We want to build a self-driving scrubber-dryer for station concourses, malls and clinics, where contractors can't find night staff any more. It sells through dealers, so their mechanics must be able to change wear parts with ordinary hand tools, and the cleaner must do the daily care with no tools at all. Plan on 200 machines a year. We're a small sheet-metal shop with a handful of fitters. Tooling for the whole machine can't cost more than €80,000, and parts plus labour must stay under €7,000 each.

It should wash 500 m² of hard floor an hour, pick up crumbs and small litter in the same pass, leave the floor dry in bends too, and run three hours on a charge. Give it 20 litres of clean water. It has to drive through 900 mm aisles and park in a bay 1.1 m deep under a shelf at 700 mm. Keep it below 85 kg dry, so two people can get it into a van. With a full tank it must climb 1:12 wheelchair ramps (not washing), and do 1 m/s on the level between jobs. Expect detergent and spray everywhere underneath.

It charges at our existing dock: two spring contacts, 104 mm apart between centres and 314 mm above the floor, that reach out 40 mm and give 8 A. People will be walking about, so it has to see them and slow down, stop when it touches something at a creep, stop at stairs, and stop on a red button. One fault in the stop circuit must not keep it moving; we'll have it assessed to IEC 63327. And if it dies in the middle of a hall, one person must be able to push it away.

# The design

**What the floor and the ramp ask**

A 450 mm path at 0.5 m/s washes 0.45 × 0.5 × 3,600 = 810 m² an hour. That leaves 38% for overlap, turns and refills before the rate falls to 500.

I estimate 75 kg dry; with 20 kg of water the weight is 932 N. A 1:12 ramp takes 77 N of it and rolling at 2% another 19 N. That makes 96 N, or 4.8 N m at each of two 200 mm wheels. The other hard case is a snag: at their peak of 20 N m the two wheels pull 400 N at the floor.

**Where the axle and the water go**

Two driven wheels near mid-length turn the robot on the spot, and two castors behind carry the rest. With the axle 250 mm further forward, the tail corners would sweep a radius of 830 mm instead of 590.

The tanks stand one behind the other on a deck 349 mm up, across most of the width. A single tank with a flexible wall would save height, but the wall wears and is hard to rinse. Two rigid tanks end at 594 mm, so the 700 mm shelf doesn't force it. The 12 kg battery lies low, above the left castor.

**A roller instead of discs**

Two discs for this path need about 240 mm each, and they push litter aside. One 100 mm roller throws it forward into a tray, and roller, tray and housing take 193 mm of length. A rubber lip leads the litter up from the floor, and the tray slides out like a drawer.

The deck floats on two parallelograms and can roll 2° each way. A spring takes 35 N of its estimated 80 N, which leaves 45 N on the bristles. At a friction of 0.5 the roller needs 45 × 0.5 × 0.05 = 1.1 N m; motor and 4:1 belt give 1.4. To lift the deck, a self-locking gearmotor turns a 24 mm crank: 80 × 0.024 = 1.9 N m against 10.

**Drying in a bend**

Two curved rubber blades span about 758 mm, far wider than the brush, and trail from a vertical pivot that swings 20° each way. A tie rod and a trailing arm lift them level by 30 mm, through a cable and a self-locking actuator. The 20 mm swivel pin takes a snag with 400 N × 100 mm = 40 N m, or 51 MPa; its stainless yields near 200. A small mop follows.

The fan draws 8 kPa in the recovery tank, so its walls are 6 mm with flutes, against 4 mm for the clean tank. Three small mouths keep the pull on the lid to 0.116² × 8,000 = 108 N each, and the bridges between them tie the long walls together. A float ball shuts the air off when the tank is full.

**Wheel drives**

The gearmotors give 9 N m continuously. The tread's middle stands 36 mm outside the outer bearing. Even with all the weight on two wheels, 466 N × 36 mm is 16.8 N m, 21 MPa in the 20 mm stainless axle; tripled at a notch, that is still far below its fatigue limit of about 240. That bearing sees 466 × 52 / 16 = 1.5 kN; a 6004 stands about 5 kN at rest.

Two sprung castors at the nose catch it in a hard stop. They hang 12 mm clear and can rise 18 mm more; the foot of the ramp asks 286 / 12 = 24 mm.

**Seeing, touching and stopping**

A laser scanner, a depth camera and ultrasonic sensors slow the robot near anything they see. A sprung bumper opens a switch after 2 mm, at about 40 N, and has 13 mm left. The red button has two contacts, each dropping its own relay; the relays lie in series before wheels, brush and fan, and the wheel brakes close by spring. Sensors under the nose see the floor 412 mm ahead of the axle.

**Skins and metal at 200 a year**

An injection mould for the hood alone could eat the tooling budget: €80,000 over 1,000 hoods is €80 apiece. So hood and tanks are rotationally moulded in HDPE. Front shell, bumper, fascia, door and corner covers are vacuum-formed in ABS, which asks for draft and rounds; the side panels are routed flat. Only two small ABS pieces get injection moulds. Complex small pieces are sintered in PA12, and the lenses are printed in resin.

The chassis is our own trade: laser-cut 5052 aluminium, mostly 3 to 5 mm, with tabs and slots that locate the plates for welding, then powder-coated. Steel would rust at every scratch. Brush deck and squeegee are mainly stainless 304, cross pins and axles turned from 303, rollers and sheave from acetal.

Bought in are gearmotors, wheels, castors, battery, fan, pump, actuator, sensors, computer and wheel driver. The power and control boards are our own.

**Wires above, water below**

All loads at their ratings take 740 W, 29 A at 25.6 V, behind a 40 A switch. The boards stand on a bulkhead ahead of the tanks, with a low dam and foam seals against spills. Looms run on ties through grommets, and slack in the front shell's wires lets it stand off for work on the plugs. A 32 mm bore hose joins squeegee and tank. The drain hose hangs outside with its mouth 35 mm above the highest dirty water.

**Building it and getting into it**

The chassis is welded first; then come pump and battery, wheel drives, brush deck, squeegee lift, electronics, tanks, covers, and last the squeegee and mop. A wheel comes off behind a side panel with three screws. The battery leaves through the rear door after one screw and its plugs. The brush has two thumb screws, squeegee and mop hand knobs, and the bumper pulls off its magnets to free tray and brush.

**Check against the brief**

The touch edges, sensors beside the tail, farther-looking floor sensors and safety controller below aren't in the model that follows yet; all four hold up its release.

- 500 m²/h, litter in the same pass, dry bends: to be tested.
- Three hours: 1,280 Wh × 0.8 / 340 W = 3.0 h, with scrubbing load estimated; to be tested.
- 20 litres clean: met as drawn, just: 5.28 × 1.74 × 2.23 dm, less 0.2 for pipe and rounds, is 20.3. Moulding tolerance can eat that and has to be agreed with the moulder. At the pump's full 0.5 l/min the tank lasts 40 minutes. The recovery tank takes only about 16.5 litres before the float shuts, so it may need draining first.
- 900 mm aisle: met without the touch edges, 777 mm from the left guide roller to the hose holder, and about 800 with the squeegee swung out. Whether the edges fit in the 100 mm left is to be checked. Turning on the spot needs about 1.2 m.
- Bay: met, 967 mm long, about 1,010 with the squeegee swung out, and 624 mm high at the stop button. That leaves 90 mm for the touch edge at the tail.
- 85 kg: 75 kg by estimate; to be weighed.
- Ramp: met forwards, 4.8 N m of 9; its foot leaves 375 N on the drive wheels, so they need a friction of 96 / 375 = 0.26, about half of what dry polyurethane gives. The bumper needs 34 of its 45 mm. The raised tail needs 25 of 30, which is tight, and all 30 in reverse, when the castors turn round: there the squeegee has to rise further, or the mop end sooner.
- 1 m/s: met, 1.17 m/s.
- Dock: fit met. The contacts lie 104 mm apart, 314 mm up and 20 mm behind the bumper's face, within the dock's reach of 40; their wires are sized for 8 A. Its voltage, which must suit the battery, and any depth it takes from the bay have to be asked.
- Seeing people and slowing down: to be tested ahead and behind, missed beside the tail, which swings out in a turn where no sensor looks. Ultrasonic sensors there must slow the turn; their place and wiring have to be worked out.
- Stop on touch: to be tested at the front bumper, missed elsewhere, where there are no switches. At 0.1 m/s the robot needs 7 of the 13 mm, with 50 ms delay and 2.4 m/s² assumed, and 12 if the delay doubles. Faster, it may push, so the computer slows every part of it to 0.1 m/s when the sensors see anything in the next 500 mm of its path; from 1.17 m/s that takes about 340 mm. Whoever steps in nearer can still be pushed, and so can anyone beside the tail in a turn. Flanks and tail need pressure-sensitive edges that give those 12 mm, also round the hose holder, mop and raised guide rollers, which stand out furthest; their width and cost have to be worked out.
- Stairs: to be tested at 0.5 m/s, missed at full speed. At 0.5 m/s it stops in 77 mm, before the nose wheels reach the edge. At full speed it needs about 345 mm and they overrun it. Sensors higher in the front shell must see the floor at least 286 + 1.2 × 345 = 700 mm ahead of the axle, with a fifth to spare for a longer delay or weaker braking; how they read shiny floors is to be tested. The rear floor sensors stand only 25 mm behind the castors' contact, or 75 once these have turned round, so the control board lets it reverse at 0.1 m/s at most, which takes 7 mm.
- Stop circuit and IEC 63327: two channels from the red button, but bumper and floor sensors rely on the one control board, so one fault there can keep it moving: missed. A two-channel safety controller must read them, the touch edges and the wheels' speed, and drop both relays without that board; which sensors to double has to be worked out, and the whole is to be assessed.
- Pushing it dead: a hand lever behind the rear door frees both brakes, so whoever pushes needs the key; the force is to be tested with brush and squeegee stuck down.
- Daily care without tools: met, apart from the rear door's key. May the cleaner carry one? A knob would let anyone at the battery and brake lever. Wear parts with hand tools: met; screws, clips and knobs free brush, blades, belt and wheels, and bearings come out with their housings.
- Spray: sealed bearings, and metal that is mostly stainless, aluminium or coated; to be tested. Wheel motors, deck lift motor and floor sensors still lack a sealing class and need one.
- Cost and tooling: not costed; both have to be priced before release. Moulded and formed skins, laser-cut metal and bought drives serve them.

Two weak spots remain. The squeegee's open slots let it pull out of a snag, but at no set force: a spring or detent has to set one. And if it rises fully heeled, its guide roller touches a corner cover, which pushes it level; one of the two must be moved or trimmed.

design.py (build123d, millimetres) builds the pieces and their assembly, and ends with product, the parts list, where each made piece names the folder of its shop programs. Part 1 of 5:

FILE: design.py
"""Uniring MAX: a self-driving scrubber-dryer. x to its right, y forward, z up; the origin lies on the floor between the drive wheels."""

import functools
import math
from contextlib import contextmanager

from build123d import *


CUT, KEEP = Mode.SUBTRACT, Mode.INTERSECT
UPRIGHT = (Align.CENTER, Align.CENTER, Align.MIN)
SIDES = LEFT, RIGHT = (-1, 1)

# ---------------------------------------------------------------- sizes: skin
HALF = 320  # half the width of hood and front shell
PROUD = 8  # rear covers, side panels and bumper stand this far outside them
# The two ends: way along y, where the round begins, its depth and fullness; the shoulder's inset, height and fullness
REAR = (-1, -200, 305, 2.35, 125, 606, 2.8)
FRONT = (1, 130, 252, 3.3, 120, 599, 3.6)
SHOULDER_FOOT, SHOULDER_IN = 330, 58
SHELL_BACK, SHELL_FOOT, TOP_FALL = 166, 175, 1.5  # the front shell's top falls forward by its draft
HOOD_WALL, COVER_WALL, FASCIA_WALL, BOND = 5, 3, 2, 0.1
HOOD_FOOT, HOOD_FRONT, HOOD_EDGE, CHEEK_HALF, CHEEK_FOOT = 388, 114, 8, 104, 100
CHANNEL_HALF, CHANNEL_FOOT, CHANNEL_TOP, CHANNEL_FRONT, CHANNEL_FLANGE = 303, 116, 588, 164, 20
LID_HALF, LID_BACK, LID_FRONT, LID_Z, LID_T, LID_LEDGE, LID_GASKET_T = 262, -379, 76.5, 601, 5, 22, 10
GRIP_Y, GRIP_Z, GRIP_FLOOR = (-122, 58), (510, 578), 283
COVER_Z, COVER_FRONT, DOOR_HALF, SEAM = (134, 395), -111, 205, 1.5
# Rows of the upright bands: height, offset from the plan, depth of the recess at the middle
COVER_ROWS = ((120, PROUD, -2), (168, PROUD, -2), (188, PROUD, 19), (352, PROUD, 18), (364, PROUD, 4), (390, PROUD, 3), (410, -4, 0))
BUMPER_ROWS = ((10, -10, 21), (53, PROUD - 0.8, 0.9), (57, PROUD, 0), (154, PROUD, 0), (163, 5.5, 1.6), (166, 4.2, 3.6), (170, 1, 10), (178, -5, 60), (198, -5, 60))
SLOT_ROWS = ((160, 0, 48), (197, 0, 48), (202, 0, 42), (208, 0, 7), (218, 0, 0), (SHOULDER_FOOT, 0, 0))
RECESS_FADE, SLOT_FADE = 66, 76  # degrees from the middle at which a recess has run out
NOSE, BUMPER_Z = (1, 124, 276, *FRONT[3:]), (45, 173)  # the bumper has a plan of its own, 18 mm ahead of the front shell's
PANEL_BACK, PANEL_FOOT, PANEL_LEDGE, PANEL_TOP = -109, 35, 182, 400
PANEL_SCREW, COVER_SCREW = (-86, 270), (-124, 252)
CHEEK_HOLES = [(-45, 335), (5, 272), (55, 210)]  # hold the hood on the router
HOOD_SCREWS = [(x, z) for x in (-292, 292) for z in (370, 450)]  # hold the hood on the router
GROOVE_W, GROOVE_DEPTH = 10, 2
HOOD_GROOVES = [((18, 375), (100, 267)), ((-18, 378), (100, 222))]
PANEL_GROOVES = [((-82, 380), (60, 194)), ((-96, 358), (28, 195)), ((-98, 322), (-3, 197))]
CHIN, CHIN_POCKET = ([(194, 220, 44), (212, 313, 17), (105, 303, 200)], 3), ([(74, 233, 24), (114, 297, 18)], 6)  # half outline, depth
BUMPER_DENTS, DENT_ROUND = (126, 96), 15
FASCIA_HALF, FASCIA_FOOT, FASCIA_KNEE, FASCIA_BACK = 286, 331, 565, 140
CONSOLE_HALF, CONSOLE_Y = 230, (78, 246)
DISPLAY_Y, DISPLAY = 164, (156, 92)
STOP_BUTTON, STOP_WELL, POWER_BUTTON = (-170, 198), 56, (-165, 135)
CAMERA_Z, CAMERA_BACK, CAMERA_WINDOW = 550, 308, [(52, 520, 24), (70, 580, 8)]
FRONT_SONAR_Z, FRONT_SONAR_UP, FRONT_SONAR = 488, 32, (52, 26)
CAMERA_LIP, SONAR_LIP, LIP_T = 6, 3, 1.5
FLANK_SONARS, SONAR_PITCH, SONAR_D = ((28, 33), (28, -8)), 22, 16  # degrees round and up the shoulder
CONTACT_X, CONTACT_Z, CONTACT_Y, CONTACT = 52, 314, 386.5, (74, 24)
SCANNER_HALF = 52
PORTS, PORT_D, LOCK, LOCK_FLATS = [(-95, 324), (95, 324)], 22, (0, 324), 19
DOOR_PIVOT, DOOR_NOTCH, DOOR_LAND = (194, -465), 168, -446
REAR_LAMP = [(-389, 342, 5.5), (-362, 342, 5.5), (-388, 216, 18), (-414, 205, 5.5)]
FRONT_LAMP = [(204, 268, 5.5), (274, 272, 14), (292, 297, 5.5), (213, 297, 5.5)]
REAR_LAMP_BACK, FRONT_LAMP_BACK = 244, 282
REAR_LAMP_AT, REAR_LAMP_LEAN, FRONT_LAMP_AT = (-388, 280), 11, (246, 284)
LAMP_BOARD, LAMP_SCREW = (64, 16), 28
HOSE_Y, HOSE_X, HOSE_LOOP_Z, HOSE_D = -228, (238, 368), 196, 40
HOSE_NOTCH = (-259, 274)
SPOUT_Z, CAP_Z, SPOUT_TOP, SPOUT_RING = 503, 553, 569, 562  # the mouth lies 35 mm above the level at which the float ball shuts
SERVICE_CAP, SERVICE_D = (-222, 334), 56
HOLDER_SCREWS = [(HOSE_Y, 410), (HOSE_Y, 445)]
HOLDER_FOOT = (HOSE_Y - 35, 409)
SWITCH_AT, FINGER_AT, POCKET = (-84, 224), (-180, 266), (232, 215, 338)
REAR_PLAN = [(0, -515, 500), (243, -466, 200), (HALF, -288, 400)]  # the rear in arcs, for plates and openings
DOOR_KNUCKLES = (((373, 379), (379.3, 386)), ((139.2, 145), (134, 139)))  # upper and lower hinge: the door's, the cover's
HOOD_TOP_SCREW, SEAL_Y, SEAL_T = (247, 92), (80, 102), 7
CHANNEL_TONGUE, SEAL_HALF, SIDE_SEAL_T, SHELL_GASKET_T = 212, CONSOLE_HALF + 3, 10, 3  # the channel reaches in under the console and its seals
DOOR_SWING, STAY_AT, STAY_Z = 90, (90, -455), 380

# ---------------------------------------------------------------- sizes: chassis
SIDE_X, BASE_Z, DECK_Z, FRONT_Y, BULKHEAD_Y = (205, 210), (160, 164), (345, 349), (310, 314), (66, 69)
BULKHEAD_HALF, BULKHEAD_TOP, DAM_HALF = 260, LID_Z - HOOD_WALL, 286
BEAM_Y, BEAM_Z, PLATE = (-282, -178), 100, 4
SHELF_Z, SCANNER_Y = 128, 350
POST_AT, POST_D = (70, -350), 16
BLOCK, BLOCK_HOLE = (24, 28, 14), 22  # the covers' bonded blocks: wide, deep, high
INSERT_CORED, INSERT_DRILLED = 5.7, 5.9  # holes for heat-set inserts M5
TAB, TAB_PLAY = 20, 0.1  # the plates find each other by tabs and slots: length, and play on each side
SIDE_TABS, SIDE_FOOT_TAB, SIDE_NOSE_TAB, BEAM_TAB, LIFT_TAB, BULKHEAD_TAB = (-310, 10, 250), -310, 230, 180, 296, 150
PANEL_BRACKETS, PANEL_BOLT_X, PANEL_BLOCK = ((-110, 128), (104, 57)), 311, (18, 20, 30)  # (y, z) of the rear and the front one
OUTRIGGER_Z, NOSE_WHEEL_AT, NOSE_WHEEL_D, NOSE_WHEEL_CLEAR, NOSE_WHEEL_TRAVEL = 130, (254, 286), 50, 12, 18
NOSE_CROWN, NOSE_STEM = NOSE_WHEEL_CLEAR + NOSE_WHEEL_D + 8, 36
FLOOR_SENSORS, FLOOR_SENSOR_HOLES, FLOOR_WINDOW = ((284, 273), (226, -280)), 28, (8, 16)  # outside the nose wheels; behind the castors, clear of the squeegee's sweep
EDGE_SENSOR_AT, EDGE_SENSOR_DIP, EDGE_SENSOR_W = (235, 336, 57), 37, 10  # beside the tray's way; looks under the bumper, and meets the floor 412 mm ahead of the axle
EDGE_SENSOR_HOLES, EDGE_TAB_Z = [(-8, side * 12.7) for side in SIDES], 92
# The bumper's bar floats on four shoulder screws: 2 mm of travel or 2 degrees of tilt let one of four switches go, and at 15 mm it lands on its buffers
BAR_Z, BAR_T, BAR_PIN_X, BAR_PIN_PITCH, BAR_PIN_LONG, BUMPER_TRAVEL = (76, 140), 3, 185, 44, 30, 15
BAR_Y, BAR_MIDDLE = FRONT_Y[1] + BAR_PIN_LONG, sum(BAR_Z) / 2  # its front face
MOUNT_X, MOUNT, MOUNT_WALL, MOUNT_FLANGE, MOUNT_MAGNET, PEG_D, PEG_LONG, BUMP_SWITCH_X = 107, (90, 68), 3, 8, 25, 10, 12, 44
SWITCH_T, SWITCH_SPACER = 10, 25
SEAT_SENSOR_Z = SHELF_Z - PLATE - SWITCH_T
LOW_SWITCH_Z = SEAT_SENSOR_Z - SWITCH_SPACER - SWITCH_T
CLINCH = {3: (4.2, 6.3, 1.5), 4: (5.4, 7.9, 2), 5: (6.4, 8.7, 2), 6: (8.7, 11, 4)}  # hole, body, height
PITCH = {3: 0.5, 4: 0.7, 5: 0.8, 6: 1, 8: 1.25, 13: 1.337, 16: 1, 22: 1.5}

# ---------------------------------------------------------------- sizes: wheels
WHEEL_D, WHEEL_W, TRACK = 200, 50, 540
AXLE_Z = WHEEL_D / 2
# Along the axle, from the side plate's inner face
WHEEL_BEARINGS, SPACER, SEAL_AT, HUB_AT, HUB_W = (7, 23), 4, 37, 50, 34
MOTOR_PILOT, PILOT_GAP, CIRCLIP_GROOVES = 2, 0.5, (1.3, 1.85)  # the two pilots stay apart, so that the screws clamp the side plate
HOUSING_PILOT, HOUSING_FLANGE, HOUSING_PCD = 50, (84, 5, 13), 70
KEY_AT, STUB_KEY_AT = 66, -13
CASTOR_AT, CASTOR_D, CASTOR_TRAIL, CASTOR_HOLES = (135, -230), 75, 25, 46

# ---------------------------------------------------------------- sizes: brush deck
BRUSH_D, BRUSH_HALF, BRUSH_Y, BRUSH_HEX = 100, 225, 175, 12
BRUSH_Z = BRUSH_D / 2
DECK_HALF, DECK_TOP, DECK_LIP, END_T = 228, 108, 70, 4
HATCH_SCREWS, HEX_LONG, STUB_SEAT = [(123, 97), (238, 45)], 15.5, 12.01  # the stubs' bearing seats are k6
DRIVE_COLLAR, IDLE_COLLAR = END_T + 2.5, 2 * END_T + 2.5
CUP_PCD, MOTOR_Z, MOTOR_HOLES = 47, 152.4, 47
BELT_PITCH, BELT_W, BELT_X, PULLEY_TEETH, PULLEY_HUB = 3, 15, 261, (16, 64), 13  # 3GT
GUARD_HALF, GUARD_Z, SKID_Z = 46, (15, 188), 12
RELIEF_AT, RELIEF_Z = (-82, 148), (DECK_TOP + 14, DECK_Z[0] - 14)
LINK, LINK_RISE, PIN_Z, ROLL_Z = 120, 20, (152, 217), 130
PIVOT_Y = BRUSH_Y + math.sqrt(LINK**2 - LINK_RISE**2)
UPRIGHT_X, LINK_X, UPRIGHT_SCREW_Z = 57, 62, 128
END_PLAY = 0.8  # takes up the scatter of a bent fork's width
PIN_D, BUSH_D, FORK = 10, 12, 42 + END_PLAY  # FORK: inside a clevis that takes a 40 mm bar and two bushes
LONG_GRIP, SHORT_GRIP = 2 * (LINK_X + PLATE) + END_PLAY, FORK + 6 + END_PLAY
CRANK_Z, CRANK_R, CRANK_Y, LIFT_WEB, SLING_SLACK = 300, 24, (198, 210), 212, 8
LINK_SWING = math.degrees(math.asin(LINK_RISE / LINK) + math.asin((2 * CRANK_R - SLING_SLACK - LINK_RISE) / LINK))
SPRAY_Y, SPRAY_HALF, SPRAY_HOLES = 208, 200, range(-175, 176, 70)
TRAY_HALF, TRAY_FOOT, TRAY_TOP, TRAY_BACK, TRAY_FRONT, TRAY_FLANGE = 225, SKID_Z + 2, 64, 240, 293, 8  # 4 mm of room above it and 2 at each end
TRAY_STOP, TRAY_MAGNET_Z, TRAY_KNOB_Z = (120, TRAY_FRONT - 6.5), 46, 40
RUNNER_Y, RUNNER_W = 266, 8
RAMP_TOP, RAMP_ANGLE, RAMP_LONG = 30, 38, 20  # a rubber lip carries the tray's ramp on down to the floor, 6 mm off the bristles
RAMP_HALF, RAMP_RUBBER, RAMP_SCREWS = 217, 2, [(x, 14.5) for x in range(-200, 201, 100)]

# ---------------------------------------------------------------- sizes: squeegee and mop
REAR_ARC, FRONT_ARC = (135, 587, 39), (262, 673, 31.5)  # centre's y, radius of the blade's seat, half angle
BLADE_T, STRAP_T, STRAP_Z, FRAME_Z, ROOF_Z = 3, 1.5, (30, 56), (60, 63), (20, 22)
REAR_SCREWS, FRONT_SCREWS, BLADE_SCREW_Z = (-37, 37), (-29, -15, 0, 15, 29), 43  # degrees from the middle
LATCH_AT, BLADE_NOTCHES = 27, range(-24, 25, 8)
ROLLER_AT, ROLLER_D, ROLLER_Z, ROLLER_WINDOW, FRAME_SCREW = (338, -338), 90, 77, 18, (278, -370)
SQUEEGEE_KNOB, MOP_KNOB, SPIGOT_Y = (125, -425), (228, -395), -431.5
MOP_HALF, MOP_Y, MOP_HIGH, MOP_T = 187, (-535, -470), 48, 10
BRACKET_HALF, BRACKET_FOOT, BRACKET_HIGH, BRACKET_LEAN = 206, (-539, 53), 45, 17
BRACKET_SCREWS, HANGER_SCREW = [(-140, 32), (0, 38), (140, 32)], (142, -502)
MOP_TOP, MOP_FLOAT = MOP_T + 12, 8  # the mop lies on the floor by its own weight, and rises on its pins as the blades bend
SWIVEL_Y, ARM_Z, ARM_END, SWING = -215, 47, -345, 20
SWIVEL_D, SWIVEL_Z, ROLL_PIN_D = 20, (BEAM_Z - 6.2, BEAM_Z - 1.2), 16  # pins and plate bear the wheels' peak pull of 400 N at the blade
SWIVEL_SEAT = SWIVEL_D + 2
GUIDE_T, GUIDE_SCREWS = 5, [(side * 45, 130) for side in SIDES]
GUIDE_NOTCH = [(62, 74, 4), (43, 77, 6), (24, 98, 4)]  # the rising arm runs up its flanks
ARM, ARM_FALL, ARM_PIN_Z = 100, 16, (44, 76)  # the parallelogram of tie rod and trailing arm
ARM_LEAN, HEAD_Y = math.degrees(math.asin(ARM_FALL / ARM)), SWIVEL_Y - math.sqrt(ARM**2 - ARM_FALL**2)
SUPPORT_AT, SUPPORT_D, SUPPORT_Z = (80, -374), 40, 23  # the wheels touch when the blades have bent by 3 mm
EYE_Y, SHEAVE_AT, SHEAVE_D, SHEAVE_RIM = -302, (-284, 190), 36, 42
KEEPER_D, KEEPER_LONG, KEEPER_GAP, KEEPER_TURN = 4, 50, 0.5, 135  # a pin over the middle of the wrap keeps the slack cable in its groove
LEVER_AT, LEVER_Z, LEVER_ARMS, STROKE = (60, -130), 206, (60, 80), 36  # lifts the blades 30 mm from tip to tip
LEVER_ANGLE = math.degrees(math.atan(STROKE / 2 / LEVER_ARMS[1]))
PITCH_PER_LEVER = LEVER_ARMS[0] / (EYE_Y - SWIVEL_Y)
ARM_SWING = -2 * LEVER_ANGLE * PITCH_PER_LEVER
UP_STOP, UP_STOP_LONG = (56, -375), 59.5  # the raised squeegee lies level against two buffers
ACTUATOR_X, ROD_PIN_Y = LEVER_AT[0] + LEVER_ARMS[1], LEVER_AT[1] + STROKE / 2

# ---------------------------------------------------------------- sizes: tanks, air and water
TANK_HALF, TANK_TOP, TANK_EDGE, TANK_PLAY = 268, 594, 12, 3
RECOVERY_Y, RECOVERY_WALL, CLEAN_Y, CLEAN_WALL = (-356, -148), 6, (-144, 38), 4
FLUTE, FRONT_FLUTE_X = (30, 18), 48  # half width and depth; with them the recovery tank's walls bear 8 kPa at 4 MPa
MOUTHS, MOUTH, MOUTH_ROUND, LID_GASKET_W = [(-144, -232), (0, -245), (144, -232)], 116, 30, 11
FILLER, WELL, WELL_Z, OVERFLOW_AT, OVERFLOW_FOOT = ((-72, -53), 90), (-138, 28, -119, 13, 24), 580, (8, -53), 320
INLET_AT, FAN_AT, OUTLET_AT, LEVEL_AT = (0, -245), (115, -205), (150, -70), [(0, -180), (60, -100)]
INLET_TOP, RISER_TOP, CAGE_RING, FAN_TOP, FAN_PCD, FAN_TURN, FAN_GASKET_T = 555, 560, 12, 342, 146, -15, 10
BALL_D, CAGE_AT, CAGE_BORE, CAGE_PIN_Z, CAGE_TURN = 50, -57, 55, -92, 135  # the ball rests 40 mm under its seat, out of the air stream
MUFFLER_AT, MUFFLER_OUTLET, EXHAUST_Z = 71, 64, (150, 287)
EXHAUST_AT = tuple(Vector(FAN_AT) + Vector(0, -MUFFLER_AT - MUFFLER_OUTLET).rotate(Axis.Z, FAN_TURN))[:2]
PUMP_AT, VALVE_AT = (20, 58), (135, 58)
FILTER_AT, FILTER_HEAD, COCK_X, DUMP_AT = (145, -406, 258), (40, 44, 28), 183, (183, -325)  # the filter and its three-way cock stand just inside the door
FILTER_WALL = FILTER_AT[1] + FILTER_HEAD[1] / 2
BATTERY, BATTERY_GAP, STRAP_X = (-200, -30, -405, -85, BASE_Z[1], 324), 5, -130  # foam pads fill the gap all round
RELEASE_AT, RELEASE_Z, RELEASE_SWING, RELEASE_GROMMET = (108, -415), 178, 35, (104, -130)  # the hand lever that frees both wheel brakes
BRAKE_ARM, BRAKE_PIVOT, BRAKE_EYE, BRAKE_SWING = -164, 19, 44, 14  # on each motor: along its axis, and above it

# ---------------------------------------------------------------- sizes: electronics
POWER_BOARD, CONTROL_BOARD = ((-140, 495), (160, 140)), ((100, 480), (220, 110))  # middle (x, z), size
BOARD_Y, BOARD_T, BOARD_EDGE = BULKHEAD_Y[0] + 10, 1.6, 5
COMPUTER, DRIVER = (-30, 90, 230, 330, 46), (-220, -80, 200, 297, 32)  # x, y, height
X, Y, Z = Vector(1, 0, 0), Vector(0, 1, 0), Vector(0, 0, 1)
PLUGS = {  # a socket's room
    "XT90": (21.4, 10.4, 10), "XT60": (15.9, 8.6, 8), "Mini-Fit 2x6": (27, 10, 9), "Micro-Fit 2x1": (7.3, 4.3, 6), "JST XH 3": (10.2, 6, 5), "JST XH 4": (12.7, 6, 5), "USB-A": (12.5, 5, 12)}
# Connectors of the made boards: reference, kind, place and turn on the board, nets from pin 1 on
LINK_NETS = "TOOLS AUX24 GND GND ENABLE STOP BUTTON BRUSH_PWM BRUSH_FG FAN_PWM FAN_FG AUX24 ENABLE2 STOP2 DOCK_IN TOOLS"
CONNECTORS = {
    "Power board": {
        "battery": ("J1", "XT90", 57, -44, 180, "GND VBAT"),
        "wheels": ("J2", "XT60", 14, -57, 0, "GND WHEELS"),
        "brush": ("J3", "Mini-Fit", -20, -53, 0, "BRUSH BRUSH_PWM GND BRUSH_FG"),
        "fan": ("J4", "Mini-Fit", -55, -53, 0, "FAN FAN_PWM - GND FAN_FG -"),
        "charge": ("J5", "Mini-Fit", 60, 59, 0, "CHARGE GND"),
        "console": ("J6", "XH", 16, 45, 0, "AUX24 STOP AUX24 STOP2 BUTTON GND"),
        "computer": ("J7", "Micro-Fit", -62, 61, 0, "+12V GND"),
        "link": ("J8", "Micro-Fit", -72, -15, 90, LINK_NETS),
    },
    "Control board": {
        "link": ("J1", "Micro-Fit", 99, 0, 90, LINK_NETS),
        "left nose": ("J2", "XH", 78, -46, 0, "+5V GND FLOOR_L +5V GND EDGE_L BUMP_L GND"),
        "rear": ("J3", "Micro-Fit", 36, -44, 0, "EMPTY GND FULL GND AUX24 GREEN AUX24 GREEN +5V GND SONAR6 +5V GND SONAR7 +5V GND TAIL_L +5V GND TAIL_R FREE GND CANH CANL"),
        "driver": ("J4", "XH", 95, -24, 0, "CANH CANL GND STOP2"),
        "computer": ("J5", "XH", 14, -46, 0, "CANH CANL GND"),
        "tools": ("J6", "XH", -38, -46, 0, "DECK_A DECK_B +3V3 CRANK GND SQUEEGEE_A SQUEEGEE_B TOOLS PUMP TOOLS VALVE -"),
        "right nose": ("J7", "Micro-Fit", -58, -44, 0, "+5V GND FLOOR_R +5V GND EDGE_R BUMP_R GND"),
        "right face": ("J8", "XH", -94, -46, 0, "AUX24 BLUE +5V GND SONAR4 +5V GND SONAR2 +5V GND SONAR5"),
        "left face": ("J9", "XH", 72, 46, 0, "AUX24 BLUE +5V GND SONAR3 +5V GND SONAR1 -"),
    },
}
# Sockets of the bought units: plug, middle of the mouth, way out, way of the row
SOCKETS = {
    "Battery": {
        "power": ("XT90", (BATTERY[1], -385, 300), X, Z), "can": ("JST XH 3", (BATTERY[1], -385, 262), X, Y),
        "hand charger": ("XT60", (BATTERY[1] - 35, BATTERY[2], 300), -Y, X)},
    "Computer": {
        "power": ("Micro-Fit 2x1", (-15, COMPUTER[2], 370), -Y, X), "can": ("JST XH 3", (70, COMPUTER[2], 370), -Y, X),
        **{name: ("USB-A", (COMPUTER[1], y, 372), X, Y) for name, y in (("display", 250), ("camera", 280), ("scanner", 310))}},
    "Wheel driver": {
        "power": ("XT60", (-200, DRIVER[2], 364), -Y, X), "can": ("JST XH 4", (DRIVER[1], 211, 364), X, Y),
        **{name: ("Mini-Fit 2x6", (x, 225, DECK_Z[1] + DRIVER[4]), Z, X) for name, x in (("left", -134), ("right", -100))}},
}


# ---------------------------------------------------------------- features
def across(axis, at):
    """The sketch plane across an axis. Its coordinates are (y, z) for x, (x, z) for y and (x, y) for z."""
    if isinstance(axis, Plane):
        return axis.offset(at)
    return {"x": Plane.YZ.offset(at), "y": Plane.XZ.offset(-at), "z": Plane.XY.offset(at)}[axis]


def outline(corners):
    """A face through corners (u, v) or (u, v, radius)."""
    edges, ends = [], []
    for before, corner, after in zip([corners[-1], *corners], corners, [*corners[1:], corners[0]]):
        at = Vector(*corner[:2])
        a, b = ((Vector(*p[:2]) - at).normalized() for p in (before, after))
        radius, half = corner[2] if len(corner) > 2 else 0, math.radians(a.get_angle(b)) / 2
        ends.append([at + way * radius / math.tan(half) for way in (a, b)])
        if radius:
            edges.append(Edge.make_three_point_arc(ends[-1][0], at + (a + b).normalized() * radius * (1 / math.sin(half) - 1), ends[-1][1]))
    edges += [Edge.make_line(p[1], q[0]) for p, q in zip(ends, [*ends[1:], ends[0]]) if (p[1] - q[0]).length > 1e-5]
    return Face(Wire.combine(edges)[0])


def rect(u0, u1, v0, v1, radius=0):
    return [(u0, v0, radius), (u1, v0, radius), (u1, v1, radius), (u0, v1, radius)]


def oval(u, v, wide, high):
    return rect(u - wide / 2, u + wide / 2, v - high / 2, v + high / 2, min(wide, high) / 2)


def mirrored(half):
    """The corners of a symmetric outline, from those of its right half."""
    return [*half, *[(-c[0], *c[1:]) for c in reversed(half) if abs(c[0]) > 1e-6]]


def handed(corners, side):
    return [(side * c[0], *c[1:]) for c in corners]


def both(spots):
    return [(side * spot[0], *spot[1:]) for spot in spots for side in SIDES]


def circle_of(count, diameter, first=0, about=(0, 0)):
    turns = [math.radians(first + 360 * k / count) for k in range(count)]
    return [(about[0] + diameter / 2 * math.cos(t), about[1] + diameter / 2 * math.sin(t)) for t in turns]


def prism(axis, corners, start, end, mode=Mode.ADD):
    """Extrudes an outline along an axis."""
    face = outline(corners) if isinstance(corners, list) else corners
    return extrude(across(axis, min(start, end)) * face, abs(end - start), dir=axis.z_dir if isinstance(axis, Plane) else [axis == k for k in "xyz"], mode=mode)


def block(x0, x1, y0, y1, z0, z1, radius=0, mode=Mode.ADD):
    return prism("z", rect(x0, x1, y0, y1, radius), z0, z1, mode)


def rods(axis, spots, diameter, start, end, mode=Mode.ADD):
    return prism(axis, Sketch([Pos(*spot) * Face(Wire.make_circle(diameter / 2)) for spot in spots]), start, end, mode)


def holes(axis, spots, diameter, start=-700, end=700):
    return rods(axis, spots, diameter, start, end, CUT)


def turned(profile, mode=Mode.ADD):
    """Revolves a profile of (diameter, z) about z."""
    return revolve(Plane.XZ * outline([(p[0] / 2, *p[1:]) for p in profile]), Axis.Z, mode=mode)


def tube(outer, inner, start, end, mode=Mode.ADD):
    return turned([(inner, start), (outer, start), (outer, end), (inner, end)], mode)


def hexagon(flats):
    return circle_of(6, flats / math.cos(math.pi / 6))


def square_of(about, wide, high):
    return [(about[0] + a * wide / 2, about[1] + b * high / 2) for a in SIDES for b in SIDES]


def shifted(path, by, closed=False):
    """A path moved to its left, with mitred corners."""
    points, out = [Vector(*p[:2]) for p in path], []
    for k, p in enumerate(points):
        legs = [(points[(i + 1) % len(points)] - points[i]).normalized() for i in (k - 1, k) if closed or 0 <= i < len(points) - 1]
        a, b = (Vector(-leg.Y, leg.X) for leg in (legs[0], legs[-1]))
        q = p + (a + b) * by / (1 + a.dot(b))
        radius = path[k][2] if len(path[k]) > 2 else 0
        out.append((q.X, q.Y, radius and radius - math.copysign(1, legs[0].cross(legs[-1]).Z) * by))
    return out


def inset(corners, by):
    area = sum(a[0] * b[1] - a[1] * b[0] for a, b in zip(corners, [*corners[1:], corners[0]]))
    return shifted(corners, by * math.copysign(1, area), True)


def tab(u, v, wide, high):
    return rect(u - wide / 2, u + wide / 2, v - high / 2, v + high / 2)


def slots(axis, spots, wide, high):
    """Slots through a plate for tabs of the size given."""
    for spot in spots:
        prism(axis, inset(tab(*spot, wide, high), -TAB_PLAY), -700, 700, CUT)


def folded(axis, path, thick, start, end, inside=1.5):
    """Extrudes bent sheet that lies to the left of a path; the inside radius is given in thicknesses."""
    middle = [(u, v, (inside + 0.5) * thick * (0 < k < len(path) - 1)) for k, (u, v, _) in enumerate(shifted(path, thick / 2))]
    return prism(axis, shifted(middle, -thick / 2) + shifted(middle, thick / 2)[::-1], start, end)


# ---------------------------------------------------------------- the skin
def full_round(degrees, full):
    """A point of the unit curve that is a circle at full = 2, and squarer above."""
    c, s = math.cos(math.radians(degrees)), math.sin(math.radians(degrees))
    k = (abs(c) ** full + abs(s) ** full) ** (-1 / full)
    return k * c, k * s


def skin_point(end, around, up=0, out=0.0):
    """A point of the skin: around runs from 0 at the right flank to 180 at the left, up from 0 at the shoulder's foot to 90 on top."""
    way, begin, depth, full, draw_in, top, crown = end

    def at(a, u):
        (x, y), (w, h) = full_round(a, full), full_round(u, crown)
        along = begin + way * y * (depth - draw_in * (1 - w))
        fall = (along - SHELL_BACK) * math.tan(math.radians(TOP_FALL)) * (end == FRONT)
        return Vector(x * (HALF - SHOULDER_IN * (1 - w)), along, SHOULDER_FOOT + (top - fall - SHOULDER_FOOT) * h)

    normal = (at(around + 0.01, up) - at(around - 0.01, up)).cross(at(around, up + 0.01) - at(around, up - 0.01)).normalized()
    return at(around, up) + normal * way * out


def ring(points, back=None):
    """A section: a curve from flank to flank, closed straight across, or by flanks that run on to y = back."""
    first, last = points[0], points[-1]
    step = Vector(0, points[1].Y - first.Y, (points[1].Z - first.Z) * (back is None))
    corners = [last, first] if back is None else [last, Vector(last.X, back, last.Z), Vector(first.X, back, first.Z), first]
    curve = Edge.make_spline(points, [step, -step], parameters=list(range(len(points))), scale=False)
    return Wire([curve, *(Edge.make_line(p, q) for p, q in zip(corners, corners[1:]))])


@functools.cache
def shoulder(end, out, back=None):
    """The crowned upper body of one end; the rear one runs on down in a skirt."""
    levels = (0, 8, 16, 24, 31, 38, 45, 52, 59, 66, 74, 82, 90)
    sections = [ring([skin_point(end, a, up, out) for a in range(0, 181, 6)], back) for up in levels]
    skirt = [Pos(Z=-drop) * sections[0] for drop in range(240, 0, -40)] * (end == REAR)
    return Solid.make_loft(skirt + sections)


def band_point(end, around, row, fade):
    z, out, sunk = row
    point = skin_point(end, around, 0, out - sunk * max(1 - abs((around - 90) / fade) ** 3.5, 0) ** 2)
    return Vector(point.X, point.Y, z)


def band_normal(end, around, row, fade):
    along = (band_point(end, around + 0.01, row, fade) - band_point(end, around - 0.01, row, fade)).normalized()
    return Vector(along.Y, -along.X) * end[0]


@functools.cache
def band(end, rows, fade, wall, back=None):
    """An upright body of one end with its ledges and recesses; with a wall, the room inside it."""
    columns = []
    for around in range(0, 181, 6):
        points, column = [band_point(end, around, row, fade) for row in rows], []
        for k, row in enumerate(rows):
            level = band_normal(end, around, row, fade)
            a = b = level
            if 0 < k < len(rows) - 1:
                a, b = (Vector(-level.Y, level.X).cross(points[i + 1] - points[i]).normalized() for i in (k - 1, k))
            column.append(points[k] - (a + b) * wall / (1 + a.dot(b)))
        columns.append(column)
    return Solid.make_loft([ring(list(points), back) for points in zip(*columns)], ruled=True)


def plan(end, out, back=None):
    """The plan of one end, as a face on the floor."""
    return Face(ring([band_point(end, a, (0, out, 0), 90) for a in range(0, 181, 6)], back))


def dent(corners, level, depth, wall, end=FRONT):
    """The cutter of a shallow recess in the front; its flanks are the foot of a large round."""
    cutter = prism("y", inset(corners, -wall), FRONT[1] + 150, 430, Mode.PRIVATE).solid() - Solid.extrude(plan(end, level - depth - wall), (0, 0, 400))
    return cutter.fillet(DENT_ROUND + wall, cutter.faces().filter_by(GeomType.EXTRUSION)[0].edges())


def skin_plane(end, around, up, out):
    """A plane that touches the skin: z points outward, x lies level."""
    at = skin_point(end, around, max(up, 0), out)
    normal = skin_point(end, around, max(up, 0), out + 1) - at
    return Plane((at.X, at.Y, skin_point(end, around, up, out).Z), Vector(0, 0, 1).cross(normal), normal)


def rear_band(wall):
    return band(REAR, COVER_ROWS, RECESS_FADE, wall, -90 + wall)


def front_band(wall):
    return band(FRONT, SLOT_ROWS, SLOT_FADE, wall)


def front_crown(wall):
    return shoulder(FRONT, -wall)


def lid_plan(out, front):
    return shifted(mirrored([(0, LID_BACK, 750), (LID_HALF, LID_BACK + 50, 135), (LID_HALF, front - out)]), -out, True)


def rear_plan(by):
    """The right half of the rear in plan, drawn in by so much."""
    return inset(mirrored([*REAR_PLAN, (HALF, 0)]), by)[:3]


# ---------------------------------------------------------------- shells
# Outlines that are routed into them
CHANNEL = mirrored([(CHANNEL_HALF, CHANNEL_FOOT, 14), (CHANNEL_HALF, 480, 600), (CHANNEL_HALF - 15, CHANNEL_TOP, 45)])
HOOD_FRONT_WINDOW = [(x, z, r) if z > 200 else (x, CHEEK_FOOT - 10) for x, z, r in shifted(CHANNEL, CHANNEL_FLANGE, True)]
HOOD_TOP_WINDOW = mirrored([*lid_plan(-LID_LEDGE, 0)[:2], (LID_HALF - LID_LEDGE, 78, 5.5), (LID_HALF - 30, 78), (LID_HALF - 30, HOOD_FRONT + 6, 5.5), (CHANNEL_TONGUE, HOOD_FRONT + 6), (CHANNEL_TONGUE, 180)])
HOOD_FOOT_WINDOW = mirrored([*rear_plan(22), (HALF - 22, 101, 5.5), (CHANNEL_HALF - CHANNEL_FLANGE, 101), (CHANNEL_HALF - CHANNEL_FLANGE, 158, 5.5)])
FASCIA = mirrored([(188, FASCIA_FOOT, 45), (FASCIA_HALF, FASCIA_KNEE), (FASCIA_HALF, 620)])
FASCIA_NOTCH = rect(-CONSOLE_HALF - 14, CONSOLE_HALF + 14, 100, CONSOLE_Y[1] + SEAM, 24)
SHELL_NOTCH = rect(-135, 135, 140, CONSOLE_Y[1] - 20, 10)
SONAR_WINDOW = oval(0, FRONT_SONAR_Z, *FRONT_SONAR)
SONAR_PLANE = skin_plane(FRONT, 90, FRONT_SONAR_UP, 0)
FASCIA_WINDOWS = inset(mirrored(CAMERA_WINDOW), -CAMERA_LIP), inset(SONAR_WINDOW, -SONAR_LIP)
WHEEL_ARCH, ARCH_DEEP = oval(0, AXLE_Z, WHEEL_D + 6, WHEEL_D + 6), 24  # behind the side panel: the wheel comes off through it
SCANNER_WINDOW = rect(-SCANNER_HALF, SCANNER_HALF, 150, 201, 5.5)
BUMPER_TRIM = mirrored([(322, 150, 10), (321, 222, 150), (294, 284, 100), (205, 344, 190), (SCANNER_HALF, 353, 6), (SCANNER_HALF, 397, 8)])
LOCK_WINDOW = inset(rect(-LOCK_FLATS / 2, LOCK_FLATS / 2, LOCK[1] - PORT_D / 2, LOCK[1] + PORT_D / 2, 5.5), -0.15)
POCKET_NOTCH = rect(140, POCKET[0], *POCKET[1:], 12)
COVER_NOTCH = rect(HOSE_NOTCH[0], -80, 100, HOSE_NOTCH[1], 14)
FINGER_WINDOW = rect(FINGER_AT[0] - 16, FINGER_AT[0] + 16, FINGER_AT[1] - 46, FINGER_AT[1] + 46, 6)
DOOR_NOTCHES = [rect(DOOR_NOTCH, 225, *span, 5.5) for span in ((DOOR_KNUCKLES[0][0][0] - 1, 415), (115, DOOR_KNUCKLES[1][0][1] + 1))]
POSTS, HOOD_TOP_SCREWS = both([POST_AT]), both([HOOD_TOP_SCREW])
CONSOLE_PLANE = Plane((0, 0, FRONT[5] + SHELL_BACK * math.tan(math.radians(TOP_FALL)) + BOND)).rotated((-TOP_FALL, 0, 0))


def flank_sonar_planes():
    return [skin_plane(FRONT, 90 - side * (90 - around), up, -COVER_WALL - 1) for around, up in FLANK_SONARS for side in SIDES]


def grooves(lines, face, side):
    for start, end in lines:
        run = Vector(*end) - Vector(*start)
        slot = Pos(Vector(*start) + run / 2) * Rot(Z=math.degrees(math.atan2(run.Y, run.X))) * outline(oval(0, 0, run.length + GROOVE_W, GROOVE_W))
        prism("x", slot, side * (face - GROOVE_DEPTH), side * (face + 5), CUT)


@functools.cache
def hood_body(wall):
    """The hood as it leaves the mould, shut all round; with a wall, the room inside it."""
    foot = [(y, CHEEK_FOOT, HOOD_EDGE + 0.5 if wall else 0) for y in (CHEEK_HALF - 12, HOOD_FRONT)]
    flank = outline(inset([(-600, 700), (-600, HOOD_FOOT), (-CHEEK_HALF, HOOD_FOOT, 10), *foot, (HOOD_FRONT, 700)], wall))
    with BuildPart() as body:
        add(shoulder(REAR, -wall, CHANNEL_FRONT))
        prism("x", flank, -400, 400, KEEP)
        rim = [edge for edge in body.edges() for p in [edge @ 0.5] if flank.outer_wire().distance_to((p.Y, p.Z)) < 0.01 and (abs(p.X) > 1 or p.Y < LID_BACK or p.Z > CHANNEL_TOP or p.Z < CHEEK_FOOT + 1)]
        fillet(rim, HOOD_EDGE - wall)
        bevel = wall * math.tan(math.pi / 8)
        loft([across("z", LID_Z - wall + rise) * outline(lid_plan(1 + bevel + rise, 300)) for rise in (0, 12)], ruled=True, mode=CUT)
        scoop = [(322, GRIP_Z[0] - 8), (380, GRIP_Z[0] - 8), (380, GRIP_Z[1] + 75), (GRIP_FLOOR, GRIP_Z[1] - 7, 6), (308, GRIP_Z[0] + 2, 6)]
        for side in SIDES:
            grip = prism("y", handed(shifted(scoop, -wall, True), side), GRIP_Y[0] - wall, GRIP_Y[1] + wall, Mode.PRIVATE).solid()
            add(grip.fillet(4 + wall, [e for f in grip.faces().filter_by(Axis.Y) for e in f.edges()]), mode=CUT)
        fillet([edge for face in body.faces() for wire in face.inner_wires() for edge in wire.edges()], HOOD_EDGE - wall)
        channel = prism("y", shifted(CHANNEL, wall, True), HOOD_FRONT - 11, CHANNEL_FRONT - wall, Mode.PRIVATE).solid()
        add(channel.fillet(HOOD_EDGE - wall, channel.faces().sort_by(Axis.Y)[-1].edges()))
        if wall:
            y, z = HOOD_FRONT - wall, LID_Z - wall
            fillet(body.faces().filter_by(Axis.Y).filter_by_position(Axis.Y, y - 1, y + 1)[0].inner_wires()[0].edges(), wall + 0.4)
            prism("x", [(y - 1.8, z + 1), (y + 1, z + 1), (y + 1, z - 1.8)], -LID_HALF - 2, LID_HALF + 2, CUT)  # the melt fills this corner
    return body.part


def make_hood():
    with BuildPart() as hood:
        add(hood_body(0))
        add(hood_body(HOOD_WALL), mode=CUT)
        prism("z", HOOD_TOP_WINDOW, CHANNEL_TOP - CHANNEL_FLANGE - 2, 620, CUT)
        prism("z", HOOD_FOOT_WINDOW, CHEEK_FOOT - 10, HOOD_FOOT + 12, CUT)
        prism("y", HOOD_FRONT_WINDOW, CHANNEL_FRONT - 14, CHANNEL_FRONT + 5, CUT)
        for side in SIDES:
            grooves(HOOD_GROOVES, HALF, side)
            prism("x", WHEEL_ARCH, side * (HALF - ARCH_DEEP), side * 340, CUT)
        holes("x", CHEEK_HOLES, 4)
        holes("x", HOLDER_SCREWS, 4.5, 300, 340)
        holes("x", [HOLDER_FOOT], 3.3, 300, 340)
        holes("y", HOOD_SCREWS, 5.5, CHANNEL_FRONT - 8, CHANNEL_FRONT)
        with Locations(*[(x, y, LID_Z) for x, y in POSTS + HOOD_TOP_SCREWS]):
            CounterSinkHole(2.75, 5.7, 10, 90)
    return hood.part


def panel_outline(side):
    switch = [(PANEL_BACK, SWITCH_AT[1] + 18), (SWITCH_AT[0] + 34, SWITCH_AT[1] + 18, 18), (SWITCH_AT[0] + 34, SWITCH_AT[1] - 18, 18), (PANEL_BACK, SWITCH_AT[1] - 18)]
    edge = [(PANEL_BACK, PANEL_FOOT, 4), (HOOD_FRONT, PANEL_FOOT, 4), (HOOD_FRONT, PANEL_LEDGE), (98, PANEL_LEDGE, 12), (-68, PANEL_TOP, 40), (PANEL_BACK, PANEL_TOP, 4)]
    return edge + switch * (side == LEFT)


def side_panel(side):
    with BuildPart() as panel:
        prism("x", panel_outline(side), side * HALF, side * (HALF + PROUD))
        grooves(PANEL_GROOVES, HALF + PROUD, side)
        holes("x", [PANEL_SCREW], 5.5)
    return panel.part


def make_left_side_panel():
    return side_panel(LEFT)


def make_right_side_panel():
    return side_panel(RIGHT)


def make_rear_door():
    with BuildPart() as door:
        add(rear_band(0))
        block(-DOOR_HALF, DOOR_HALF, -600, DOOR_LAND, *COVER_Z, mode=KEEP)
        add(rear_band(COVER_WALL), mode=CUT)
        holes("y", PORTS, PORT_D)
        prism("y", LOCK_WINDOW, -600, -300, CUT)
        for notch in DOOR_NOTCHES:
            prism("y", notch, -600, -300, CUT)
    return door.part


def corner_cover(side):
    with BuildPart() as cover:
        add(rear_band(0))
        block(side * (DOOR_HALF + SEAM), side * 400, -600, COVER_FRONT, *COVER_Z, mode=KEEP)
        add(rear_band(COVER_WALL), mode=CUT)
        prism("x", REAR_LAMP, -400, 400, CUT)
        prism("x", COVER_NOTCH if side == RIGHT else FINGER_WINDOW, -400, 400, CUT)
        if side == RIGHT:
            holes("x", [SERVICE_CAP], SERVICE_D)
        else:
            holes("x", [COVER_SCREW], 5.5)
    return cover.part


def make_left_corner_cover():
    return corner_cover(LEFT)


def make_right_corner_cover():
    return corner_cover(RIGHT)


@functools.cache
def front_body(wall):
    with BuildPart() as body:
        add(front_band(wall))
        for corners, depth in (CHIN, CHIN_POCKET):
            add(dent(mirrored(corners), 0, depth, wall), mode=CUT)
        add(front_crown(wall))
    return body.part


def make_front_shell():
    with BuildPart() as shell:
        add(front_body(0))
        block(-400, 400, SHELL_BACK, 500, SHELL_FOOT, 700, mode=KEEP)
        add(front_body(COVER_WALL), mode=CUT)
        for window in (mirrored(CAMERA_WINDOW), SONAR_WINDOW, SCANNER_WINDOW, *(handed(FRONT_LAMP, side) for side in SIDES)):
            prism("y", window, 260, 400, CUT)
        prism("z", SHELL_NOTCH, 580, 620, CUT)
        holes(CONSOLE_PLANE, [STOP_BUTTON], 22.5, -8, 2)  # IEC 60947-5-1, 22 mm
        prism("x", POCKET_NOTCH, -340, -290, CUT)
        holes("y", both([(CONTACT_X, CONTACT_Z)]), 16)
        holes("z", block_holes(SHELL_SEATS[1:3], DECK_Z[1]), 12, 198, 214)  # for the driver
        for seat in flank_sonar_planes():
            with Locations(seat), GridLocations(0, SONAR_PITCH, 1, 2):
                Cylinder(SONAR_D / 2, 16, mode=CUT)
    return shell.part


def channel_edge(by, foot):
    """The right half of the channel's outline, drawn in by so much, from a height up to the tongue's end."""
    (x, *_), knee, corner = shifted(CHANNEL, by, True)[:3]
    return [(x, foot), knee, corner, (CHANNEL_TONGUE, corner[1])]


def make_shell_flange():
    """Closes the step from the front shell down to the hood's channel."""
    with BuildPart() as flange:
        edge, top = HALF - COVER_WALL - 0.3, FRONT[5] - COVER_WALL - 0.3
        outside = [(edge, SHELL_FOOT), (edge - 0.3, 380), (edge - 4, 521, 410), (edge - 14, 566, 56), (edge - 27, top, 32), (CHANNEL_TONGUE, top)]
        prism("y", outside + channel_edge(CHANNEL_FLANGE, SHELL_FOOT)[::-1], -1.5, 1.5)
        prism("y", rect(0, CHANNEL_HALF, DECK_Z[0] - 2, DECK_Z[1] + 2, 2), -2, 2, CUT)
    return flange.part


def make_shell_gasket():  # seals the flange on the hood, so that water in the channel runs down the flank
    with BuildPart() as gasket:
        outside, inside = (channel_edge(by, DECK_Z[1] + 2) for by in (HOOD_EDGE, CHANNEL_FLANGE))
        prism("y", outside + inside[::-1], -SHELL_GASKET_T / 2, SHELL_GASKET_T / 2)
    return gasket.part


def make_fascia():
    with BuildPart() as fascia:
        add(front_crown(-BOND - FASCIA_WALL))
        prism("y", FASCIA, FASCIA_BACK, 400, KEEP)
        add(front_crown(-BOND), mode=CUT)
        prism("z", FASCIA_NOTCH, 570, 620, CUT)
        for window in FASCIA_WINDOWS:
            prism("y", window, 260, 400, CUT)
    return fascia.part


@functools.cache
def bumper_body(wall):
    with BuildPart() as body:
        add(band(NOSE, BUMPER_ROWS, SLOT_FADE, wall))
        for z in BUMPER_DENTS:
            add(dent(rect(-44, 44, z - 17, z + 17, 16), PROUD, 2, wall, NOSE), mode=CUT)
    return body.part


def make_bumper():
    with BuildPart() as bumper:
        add(bumper_body(0))
        block(-400, 400, SHELL_BACK, 500, *BUMPER_Z, mode=KEEP)
        add(bumper_body(COVER_WALL), mode=CUT)
        prism("z", BUMPER_TRIM, 150, 190, CUT)
    return bumper.part


def make_lid():
    with BuildPart() as lid:
        prism("z", [(x, y, r or 4) for x, y, r in lid_plan(0, LID_FRONT)], LID_Z, LID_Z + LID_T)
        block(-35, 35, LID_BACK - 10, LID_BACK + 22, LID_Z, LID_Z + LID_T, 5, CUT)  # finger notch
    return lid.part


def make_console():
    with BuildPart() as console:
        prism("z", mirrored([(CONSOLE_HALF, CONSOLE_Y[0], 3), (CONSOLE_HALF, CONSOLE_Y[1], 22)]), 0, LID_T)
        prism("z", rect(-DISPLAY[0] / 2, DISPLAY[0] / 2, DISPLAY_Y - DISPLAY[1] / 2, DISPLAY_Y + DISPLAY[1] / 2, 2), 0, LID_T, CUT)
        holes("z", [STOP_BUTTON], STOP_WELL)
        holes("z", [POWER_BUTTON], 16.2)
    return console.part


def make_console_seal():  # keeps spilt water off the boards
    with BuildPart() as seal:
        block(-SEAL_HALF, SEAL_HALF, *SEAL_Y, 0, SEAL_T)
    return seal.part


def make_side_seal():  # fills the gap between console and channel, from the console seal to the shell gasket
    top, foot = [(y, CONSOLE_PLANE.origin.Z - y * math.tan(math.radians(TOP_FALL))) for y in (SHELL_BACK, SEAL_Y[1] - 1)], CHANNEL_TOP - 4
    with BuildPart() as seal:
        nose = [(CHANNEL_FRONT - 7, foot, 4), (CHANNEL_FRONT - 3, foot - 6), (SHELL_BACK, foot - 6)]
        prism("x", [*top, (SEAL_Y[1] - 1, foot), *nose], -SIDE_SEAL_T / 2, SIDE_SEAL_T / 2)
    return seal.part


def make_charging_contact():
    with BuildPart() as contact:
        prism("z", oval(0, 0, *CONTACT), 0, 1.5)
        holes("z", [(0, 0)], 4)  # self-clinching stud M4
    return contact.part


# ---------------------------------------------------------------- fittings of the shells
def inlay(axis, corners, back, front, skin):
    """A plug for a window, with its face on the skin."""
    return prism(axis, corners, back, front, Mode.PRIVATE) & skin


def rear_lamp_plane(side):
    lean = math.radians(REAR_LAMP_LEAN)
    return Plane((side * REAR_LAMP_BACK, *REAR_LAMP_AT), (0, math.sin(lean), math.cos(lean)), (side, 0, 0))


def front_lamp_plane(side):
    return Plane((side * FRONT_LAMP_AT[0], FRONT_LAMP_BACK, FRONT_LAMP_AT[1]), (1, 0, 0), (0, 1, 0))

def lens(axis, corners, back, front, skin, seat):
    with BuildPart() as part:
        add(inlay(axis, inset(corners, BOND), back, front, skin(0)))
        add(inlay(axis, inset(corners, 2), back + math.copysign(6, front), front, skin(COVER_WALL)), mode=CUT)
        prism(seat, rect(5 - LAMP_SCREW, LAMP_SCREW - 5, -7.5, 7.5, 2), -1, 7, CUT)
        holes(seat, both([(LAMP_SCREW, 0)]), 1.7, -1, 7)
    return part.part


def make_left_rear_lens():
    return lens("x", REAR_LAMP, -REAR_LAMP_BACK, -340, rear_band, rear_lamp_plane(LEFT))


def make_right_rear_lens():
    return lens("x", REAR_LAMP, REAR_LAMP_BACK, 340, rear_band, rear_lamp_plane(RIGHT))


def make_left_front_lens():
    return lens("y", handed(FRONT_LAMP, LEFT), FRONT_LAMP_BACK, 400, front_band, front_lamp_plane(LEFT))


def make_right_front_lens():
    return lens("y", FRONT_LAMP, FRONT_LAMP_BACK, 400, front_band, front_lamp_plane(RIGHT))


def make_camera_pod():
    with BuildPart() as pod:
        add(inlay("y", inset(FASCIA_WINDOWS[0], BOND), CAMERA_BACK, 400, front_crown(-BOND - LIP_T)))  # its lip lies sunk in the fascia
        add(front_crown(-BOND), mode=CUT)
        add(inlay("y", inset(mirrored(CAMERA_WINDOW), BOND), CAMERA_BACK - 3, 400, front_crown(-BOND - LIP_T / 2)))
        prism("y", inset(mirrored(CAMERA_WINDOW), 2.5), CAMERA_BACK, 400, CUT)
        holes("y", both([(22.5, CAMERA_Z)]), 3.4)
        holes("y", [(0, CAMERA_Z)], 20)
    return pod.part


def make_sonar_rim():
    window = oval(0, FRONT_SONAR_Z - SONAR_PLANE.offset(LIP_T / 2).origin.Z, *FRONT_SONAR)
    with BuildPart() as rim:
        prism("z", inset(window, 2 * BOND - SONAR_LIP), 0, LIP_T)
        prism("z", inset(window, -0.3), 0, LIP_T, CUT)
    return rim.part


def make_contact_plate():
    with BuildPart() as plate:
        add(inlay("y", mirrored([(124, CONTACT_Z - 15, 20), (152, CONTACT_Z + 15)]), 360, CONTACT_Y, front_band(-5.5)))
        add(front_band(-0.6), mode=CUT)
        rods("y", both([(CONTACT_X, CONTACT_Z)]), 15.7, CONTACT_Y - 9, CONTACT_Y - 1)
        holes("y", both([(CONTACT_X, CONTACT_Z)]), 4.4)
    return plate.part


def make_finger_cup():
    with BuildPart() as cup:
        inside = -(HALF + PROUD - COVER_WALL)
        prism("x", inset(FINGER_WINDOW, BOND), inside - COVER_WALL, inside + 12)
        prism("x", inset(FINGER_WINDOW, -3), inside + BOND, inside + 2)
        prism("x", inset(FINGER_WINDOW, 1.6), inside - COVER_WALL, inside + 10.5, CUT)
    return cup.part


def make_flank_pocket():
    with BuildPart() as pocket:
        corners = [(SHELL_BACK + 3, POCKET[1] + BOND), (POCKET[0] - BOND, POCKET[1] + BOND, 12), (POCKET[0] - BOND, POCKET[2] - BOND, 12), (SHELL_BACK + 3, POCKET[2] - BOND)]
        add(inlay("x", corners, -302, -340, Solid.extrude(plan(FRONT, 0), (0, 0, 400))))
        prism("x", inset(corners, 1.6), -303.6, -340, CUT)
        grip = [(SHELL_BACK + 4, 222), (SHELL_BACK + 4, 324), (132, 324, 3), (132, 308, 3), (152, 308, 3), (152, 222, 3)]
        prism("x", grip, -HALF + 0.2, -HALF + 2.8)
        block(-HALF + 1, -CHANNEL_HALF - 2, 132, SHELL_BACK - 2, 311, 321)
    return pocket.part


def make_service_cap():
    """Covers the opening through which the drain hose's clip is reached."""
    with BuildPart() as cap:
        turned([(0, 1.5), (SERVICE_D - 3, 1.5), (SERVICE_D - 3, -9), (SERVICE_D - 1, -9), (SERVICE_D + 0.8, -6), (SERVICE_D - 0.4, -5), (SERVICE_D - 0.4, 0), (70, 0), (70, 3.5, 2), (0, 3.5)])
        for turn in range(0, 180, 30):
            prism(Plane.XY.rotated((0, 0, turn)), rect(-35, 35, -2, 2), -10, 0, CUT)
    return cap.part


def make_cover_block():
    """Bonded inside a cover by its crowned face."""
    wide, deep, high = BLOCK
    with BuildPart() as part:
        extrude(outline(mirrored([(0, 0.3, 150), (wide / 2, -0.6), (wide / 2, -4), (5, -deep, 5)])), high, dir=Z, taper=0.6)
        extrude(Pos(Z=high) * outline(mirrored([(9.6, -3.2, 1), (5.6, -16.6, 1)])), high - 3, dir=-Z, taper=1, mode=CUT)
        extrude(Pos(Y=-BLOCK_HOLE) * Face(Wire.make_circle(INSERT_CORED / 2)), high, taper=-0.6, mode=CUT)
    return part.part


def door_lug(span, pad):
    x, y = DOOR_PIVOT
    with BuildPart() as lug:
        add(inlay("z", [(x - 50, y - 35), (x - 12, y - 35), (x - 12, y + 2), (x - 50, y - 10)], *pad, rear_band(COVER_WALL + BOND)))
        prism("z", [(x - 22, y - 10), (x, y - 2.5), (x + 11, y - 2.5), (x + 11, y + 2.5), (x, y + 2.5), (x - 22, y - 1)], *span)
        rods("z", [DOOR_PIVOT], 10, *span)
        holes("z", [DOOR_PIVOT], 4.3)
    return lug.part


def cover_lug(span, door):
    x, y = DOOR_PIVOT
    low, high = min(*span, *door), max(*span, *door)
    with BuildPart() as lug:
        add(inlay("z", [(x + 14, y - 10), (x + 42, y - 10), (x + 42, y + 38), (x + 14, y + 20)], low, high, rear_band(COVER_WALL + BOND)))
        prism("z", [(x - 8, y + 6), (x, y - 2), (x + 4, y), (x + 16, y + 14), (x + 16, y + 20), (x - 8, y + 12)], *span)
        rods("z", [DOOR_PIVOT], 10, *span)
        holes("z", [DOOR_PIVOT], 4.1)
    return lug.part


def make_upper_door_lug():
    return door_lug(DOOR_KNUCKLES[0][0], (365, DOOR_KNUCKLES[0][0][1]))


def make_lower_door_lug():
    return door_lug(DOOR_KNUCKLES[1][0], (DOOR_KNUCKLES[1][0][0], 155))


def make_upper_cover_lug():
    return cover_lug(*DOOR_KNUCKLES[0][::-1])


def make_lower_cover_lug():
    return cover_lug(*DOOR_KNUCKLES[1][::-1])


def make_hose_holder():
    x, y = HOSE_X[1], HOSE_Y
    with BuildPart() as holder:
        block(300, x + 26, y - 26, y + 26, 378, 502, 5)
        prism("y", [(300, 490), (x - 28, 490), (x - 28, 600), (x - 36, 600), (x - 36, 545), (300, 515)], y - 21, y + 21)
        block(x - 38, x + 26, y - 26, y + 26, 594, 614, 10)
        prism("x", rect(HOLDER_FOOT[0] - 8, y - 22, HOLDER_FOOT[1] - 8, HOLDER_FOOT[1] + 8, 3), 300, HALF + 1)
        add(shoulder(REAR, 0, CHANNEL_FRONT), mode=CUT)
        block(300, HALF + PROUD + 1, y - 30, y + 30, 370, COVER_Z[1] + 3, mode=CUT)
        block(x - 21, x + 21, y - 21, y + 21, 370, 510, 14, CUT)
        block(x, x + 30, y - 17, y + 17, 370, 510, mode=CUT)
        block(x - 26, x + 23, y - 23, y + 23, 590, 611, 7, CUT)
        block(x - 46, x - 20, y - 15, y + 15, 458, 535, mode=CUT)
        block(x - 23.8, x + 23.8, y - 23.8, y + 23.8, 382, 498, 3, CUT)
        for side in SIDES:
            block(300, x - 20, y + side * 5, y + side * 23.8, 401, 498, mode=CUT)
        block(x - 32, x - 20, y - 16, y + 16, 530, 592, mode=CUT)
        holes("x", HOLDER_SCREWS, 3.3, 300, x)
        holes("x", [HOLDER_FOOT], 4.5)
        holes("z", [(x - 6, y)], 14, 600, 620)
    return holder.part


def make_drain_spout():
    neck, top, ring_at = (z - SPOUT_Z for z in (CAP_Z, SPOUT_TOP, SPOUT_RING))
    with BuildPart() as spout:
        strap = [(22, 4), (38, 4, 10), (38, 64, 4), (29, 64, 4), (29, 47)]
        prism("y", strap + shifted(strap, 2.5)[::-1], -7, 7)
        block(22, 31.5, -7, 7, 44.5, 47)
        turned([(41, 15), (41, 2), (43, 0), (48, 0), (48, 20), (45, 22), (45, 38), (49, 40), (49, 46), (45, 48), (45, neck), (43.5, neck), (43.5, top - 1), (42, top), (36, top), (36, 15)])
        tube(44, 40.8, ring_at - 1.3, ring_at + 1.3, CUT)  # O-ring 40 x 2, squeezed 20%
    return spout.part


def make_drain_cap():
    deep = SPOUT_TOP - CAP_Z + 0.5
    with BuildPart() as cap:
        turned([(0, deep), (44, deep), (44, 1), (45, 0), (49, 0), (49, 16), (42, 22), (36, 22), (34, 19.5), (0, 19.5)])
    return cap.part


def make_switch_bezel():
    y, z = SWITCH_AT
    with BuildPart() as bezel:
        prism("x", oval(y + 4, z, 58, 35), -SIDE_X[1], 0.5 - HALF)
        prism("x", rect(y - 4, y + 12, z - 32, z + 32, 7), -SIDE_X[1], -SIDE_X[1] - 12)
        prism("x", oval(y + 4, z, 54, 31), -SIDE_X[1], 12 - HALF, CUT)
        prism("x", oval(y + 4, z, 52, 29), 9 - HALF, -HALF, CUT)
        prism("x", inset(rect(y - 12, y + 20, z - 9, z + 9), -0.1), 0, -HALF, CUT)
        holes("x", BEZEL_SCREWS, 3.3)
    return bezel.part


# ---------------------------------------------------------------- chassis: welded 5052 sheet
def block_seat(end, around, row, fade, down):
    """Where a cover block lies on the wall; its insert faces the plate at the row's height."""
    normal = band_normal(end, around, row, fade)
    way = Vector(0, 0, -1 if down else 1)
    return Plane(band_point(end, around, row, fade) - normal * COVER_WALL, normal.cross(way), way)


def cover_seats(side):
    """A corner cover's blocks: two under the base plate, three under the tank deck."""
    rows = [(a, (BASE_Z[0], *COVER_ROWS[0][1:])) for a in (17, 41)] + [(a, (DECK_Z[0], *COVER_ROWS[3][1:])) for a in (17, 46)]
    flank = Plane((side * (HALF + PROUD - COVER_WALL), COVER_FRONT - 22, DECK_Z[0]), (0, side, 0), (0, 0, -1))
    return [block_seat(REAR, 90 - side * (90 - a), row, RECESS_FADE, True) for a, row in rows] + [flank]


def block_hole(seat):
    return seat.from_local_coords((0, -BLOCK_HOLE, 0))


def block_holes(seats, z):
    return [(p.X, p.Y) for p in map(block_hole, seats) if abs(p.Z - z) < 1]


COVER_SEATS = cover_seats(LEFT) + cover_seats(RIGHT)
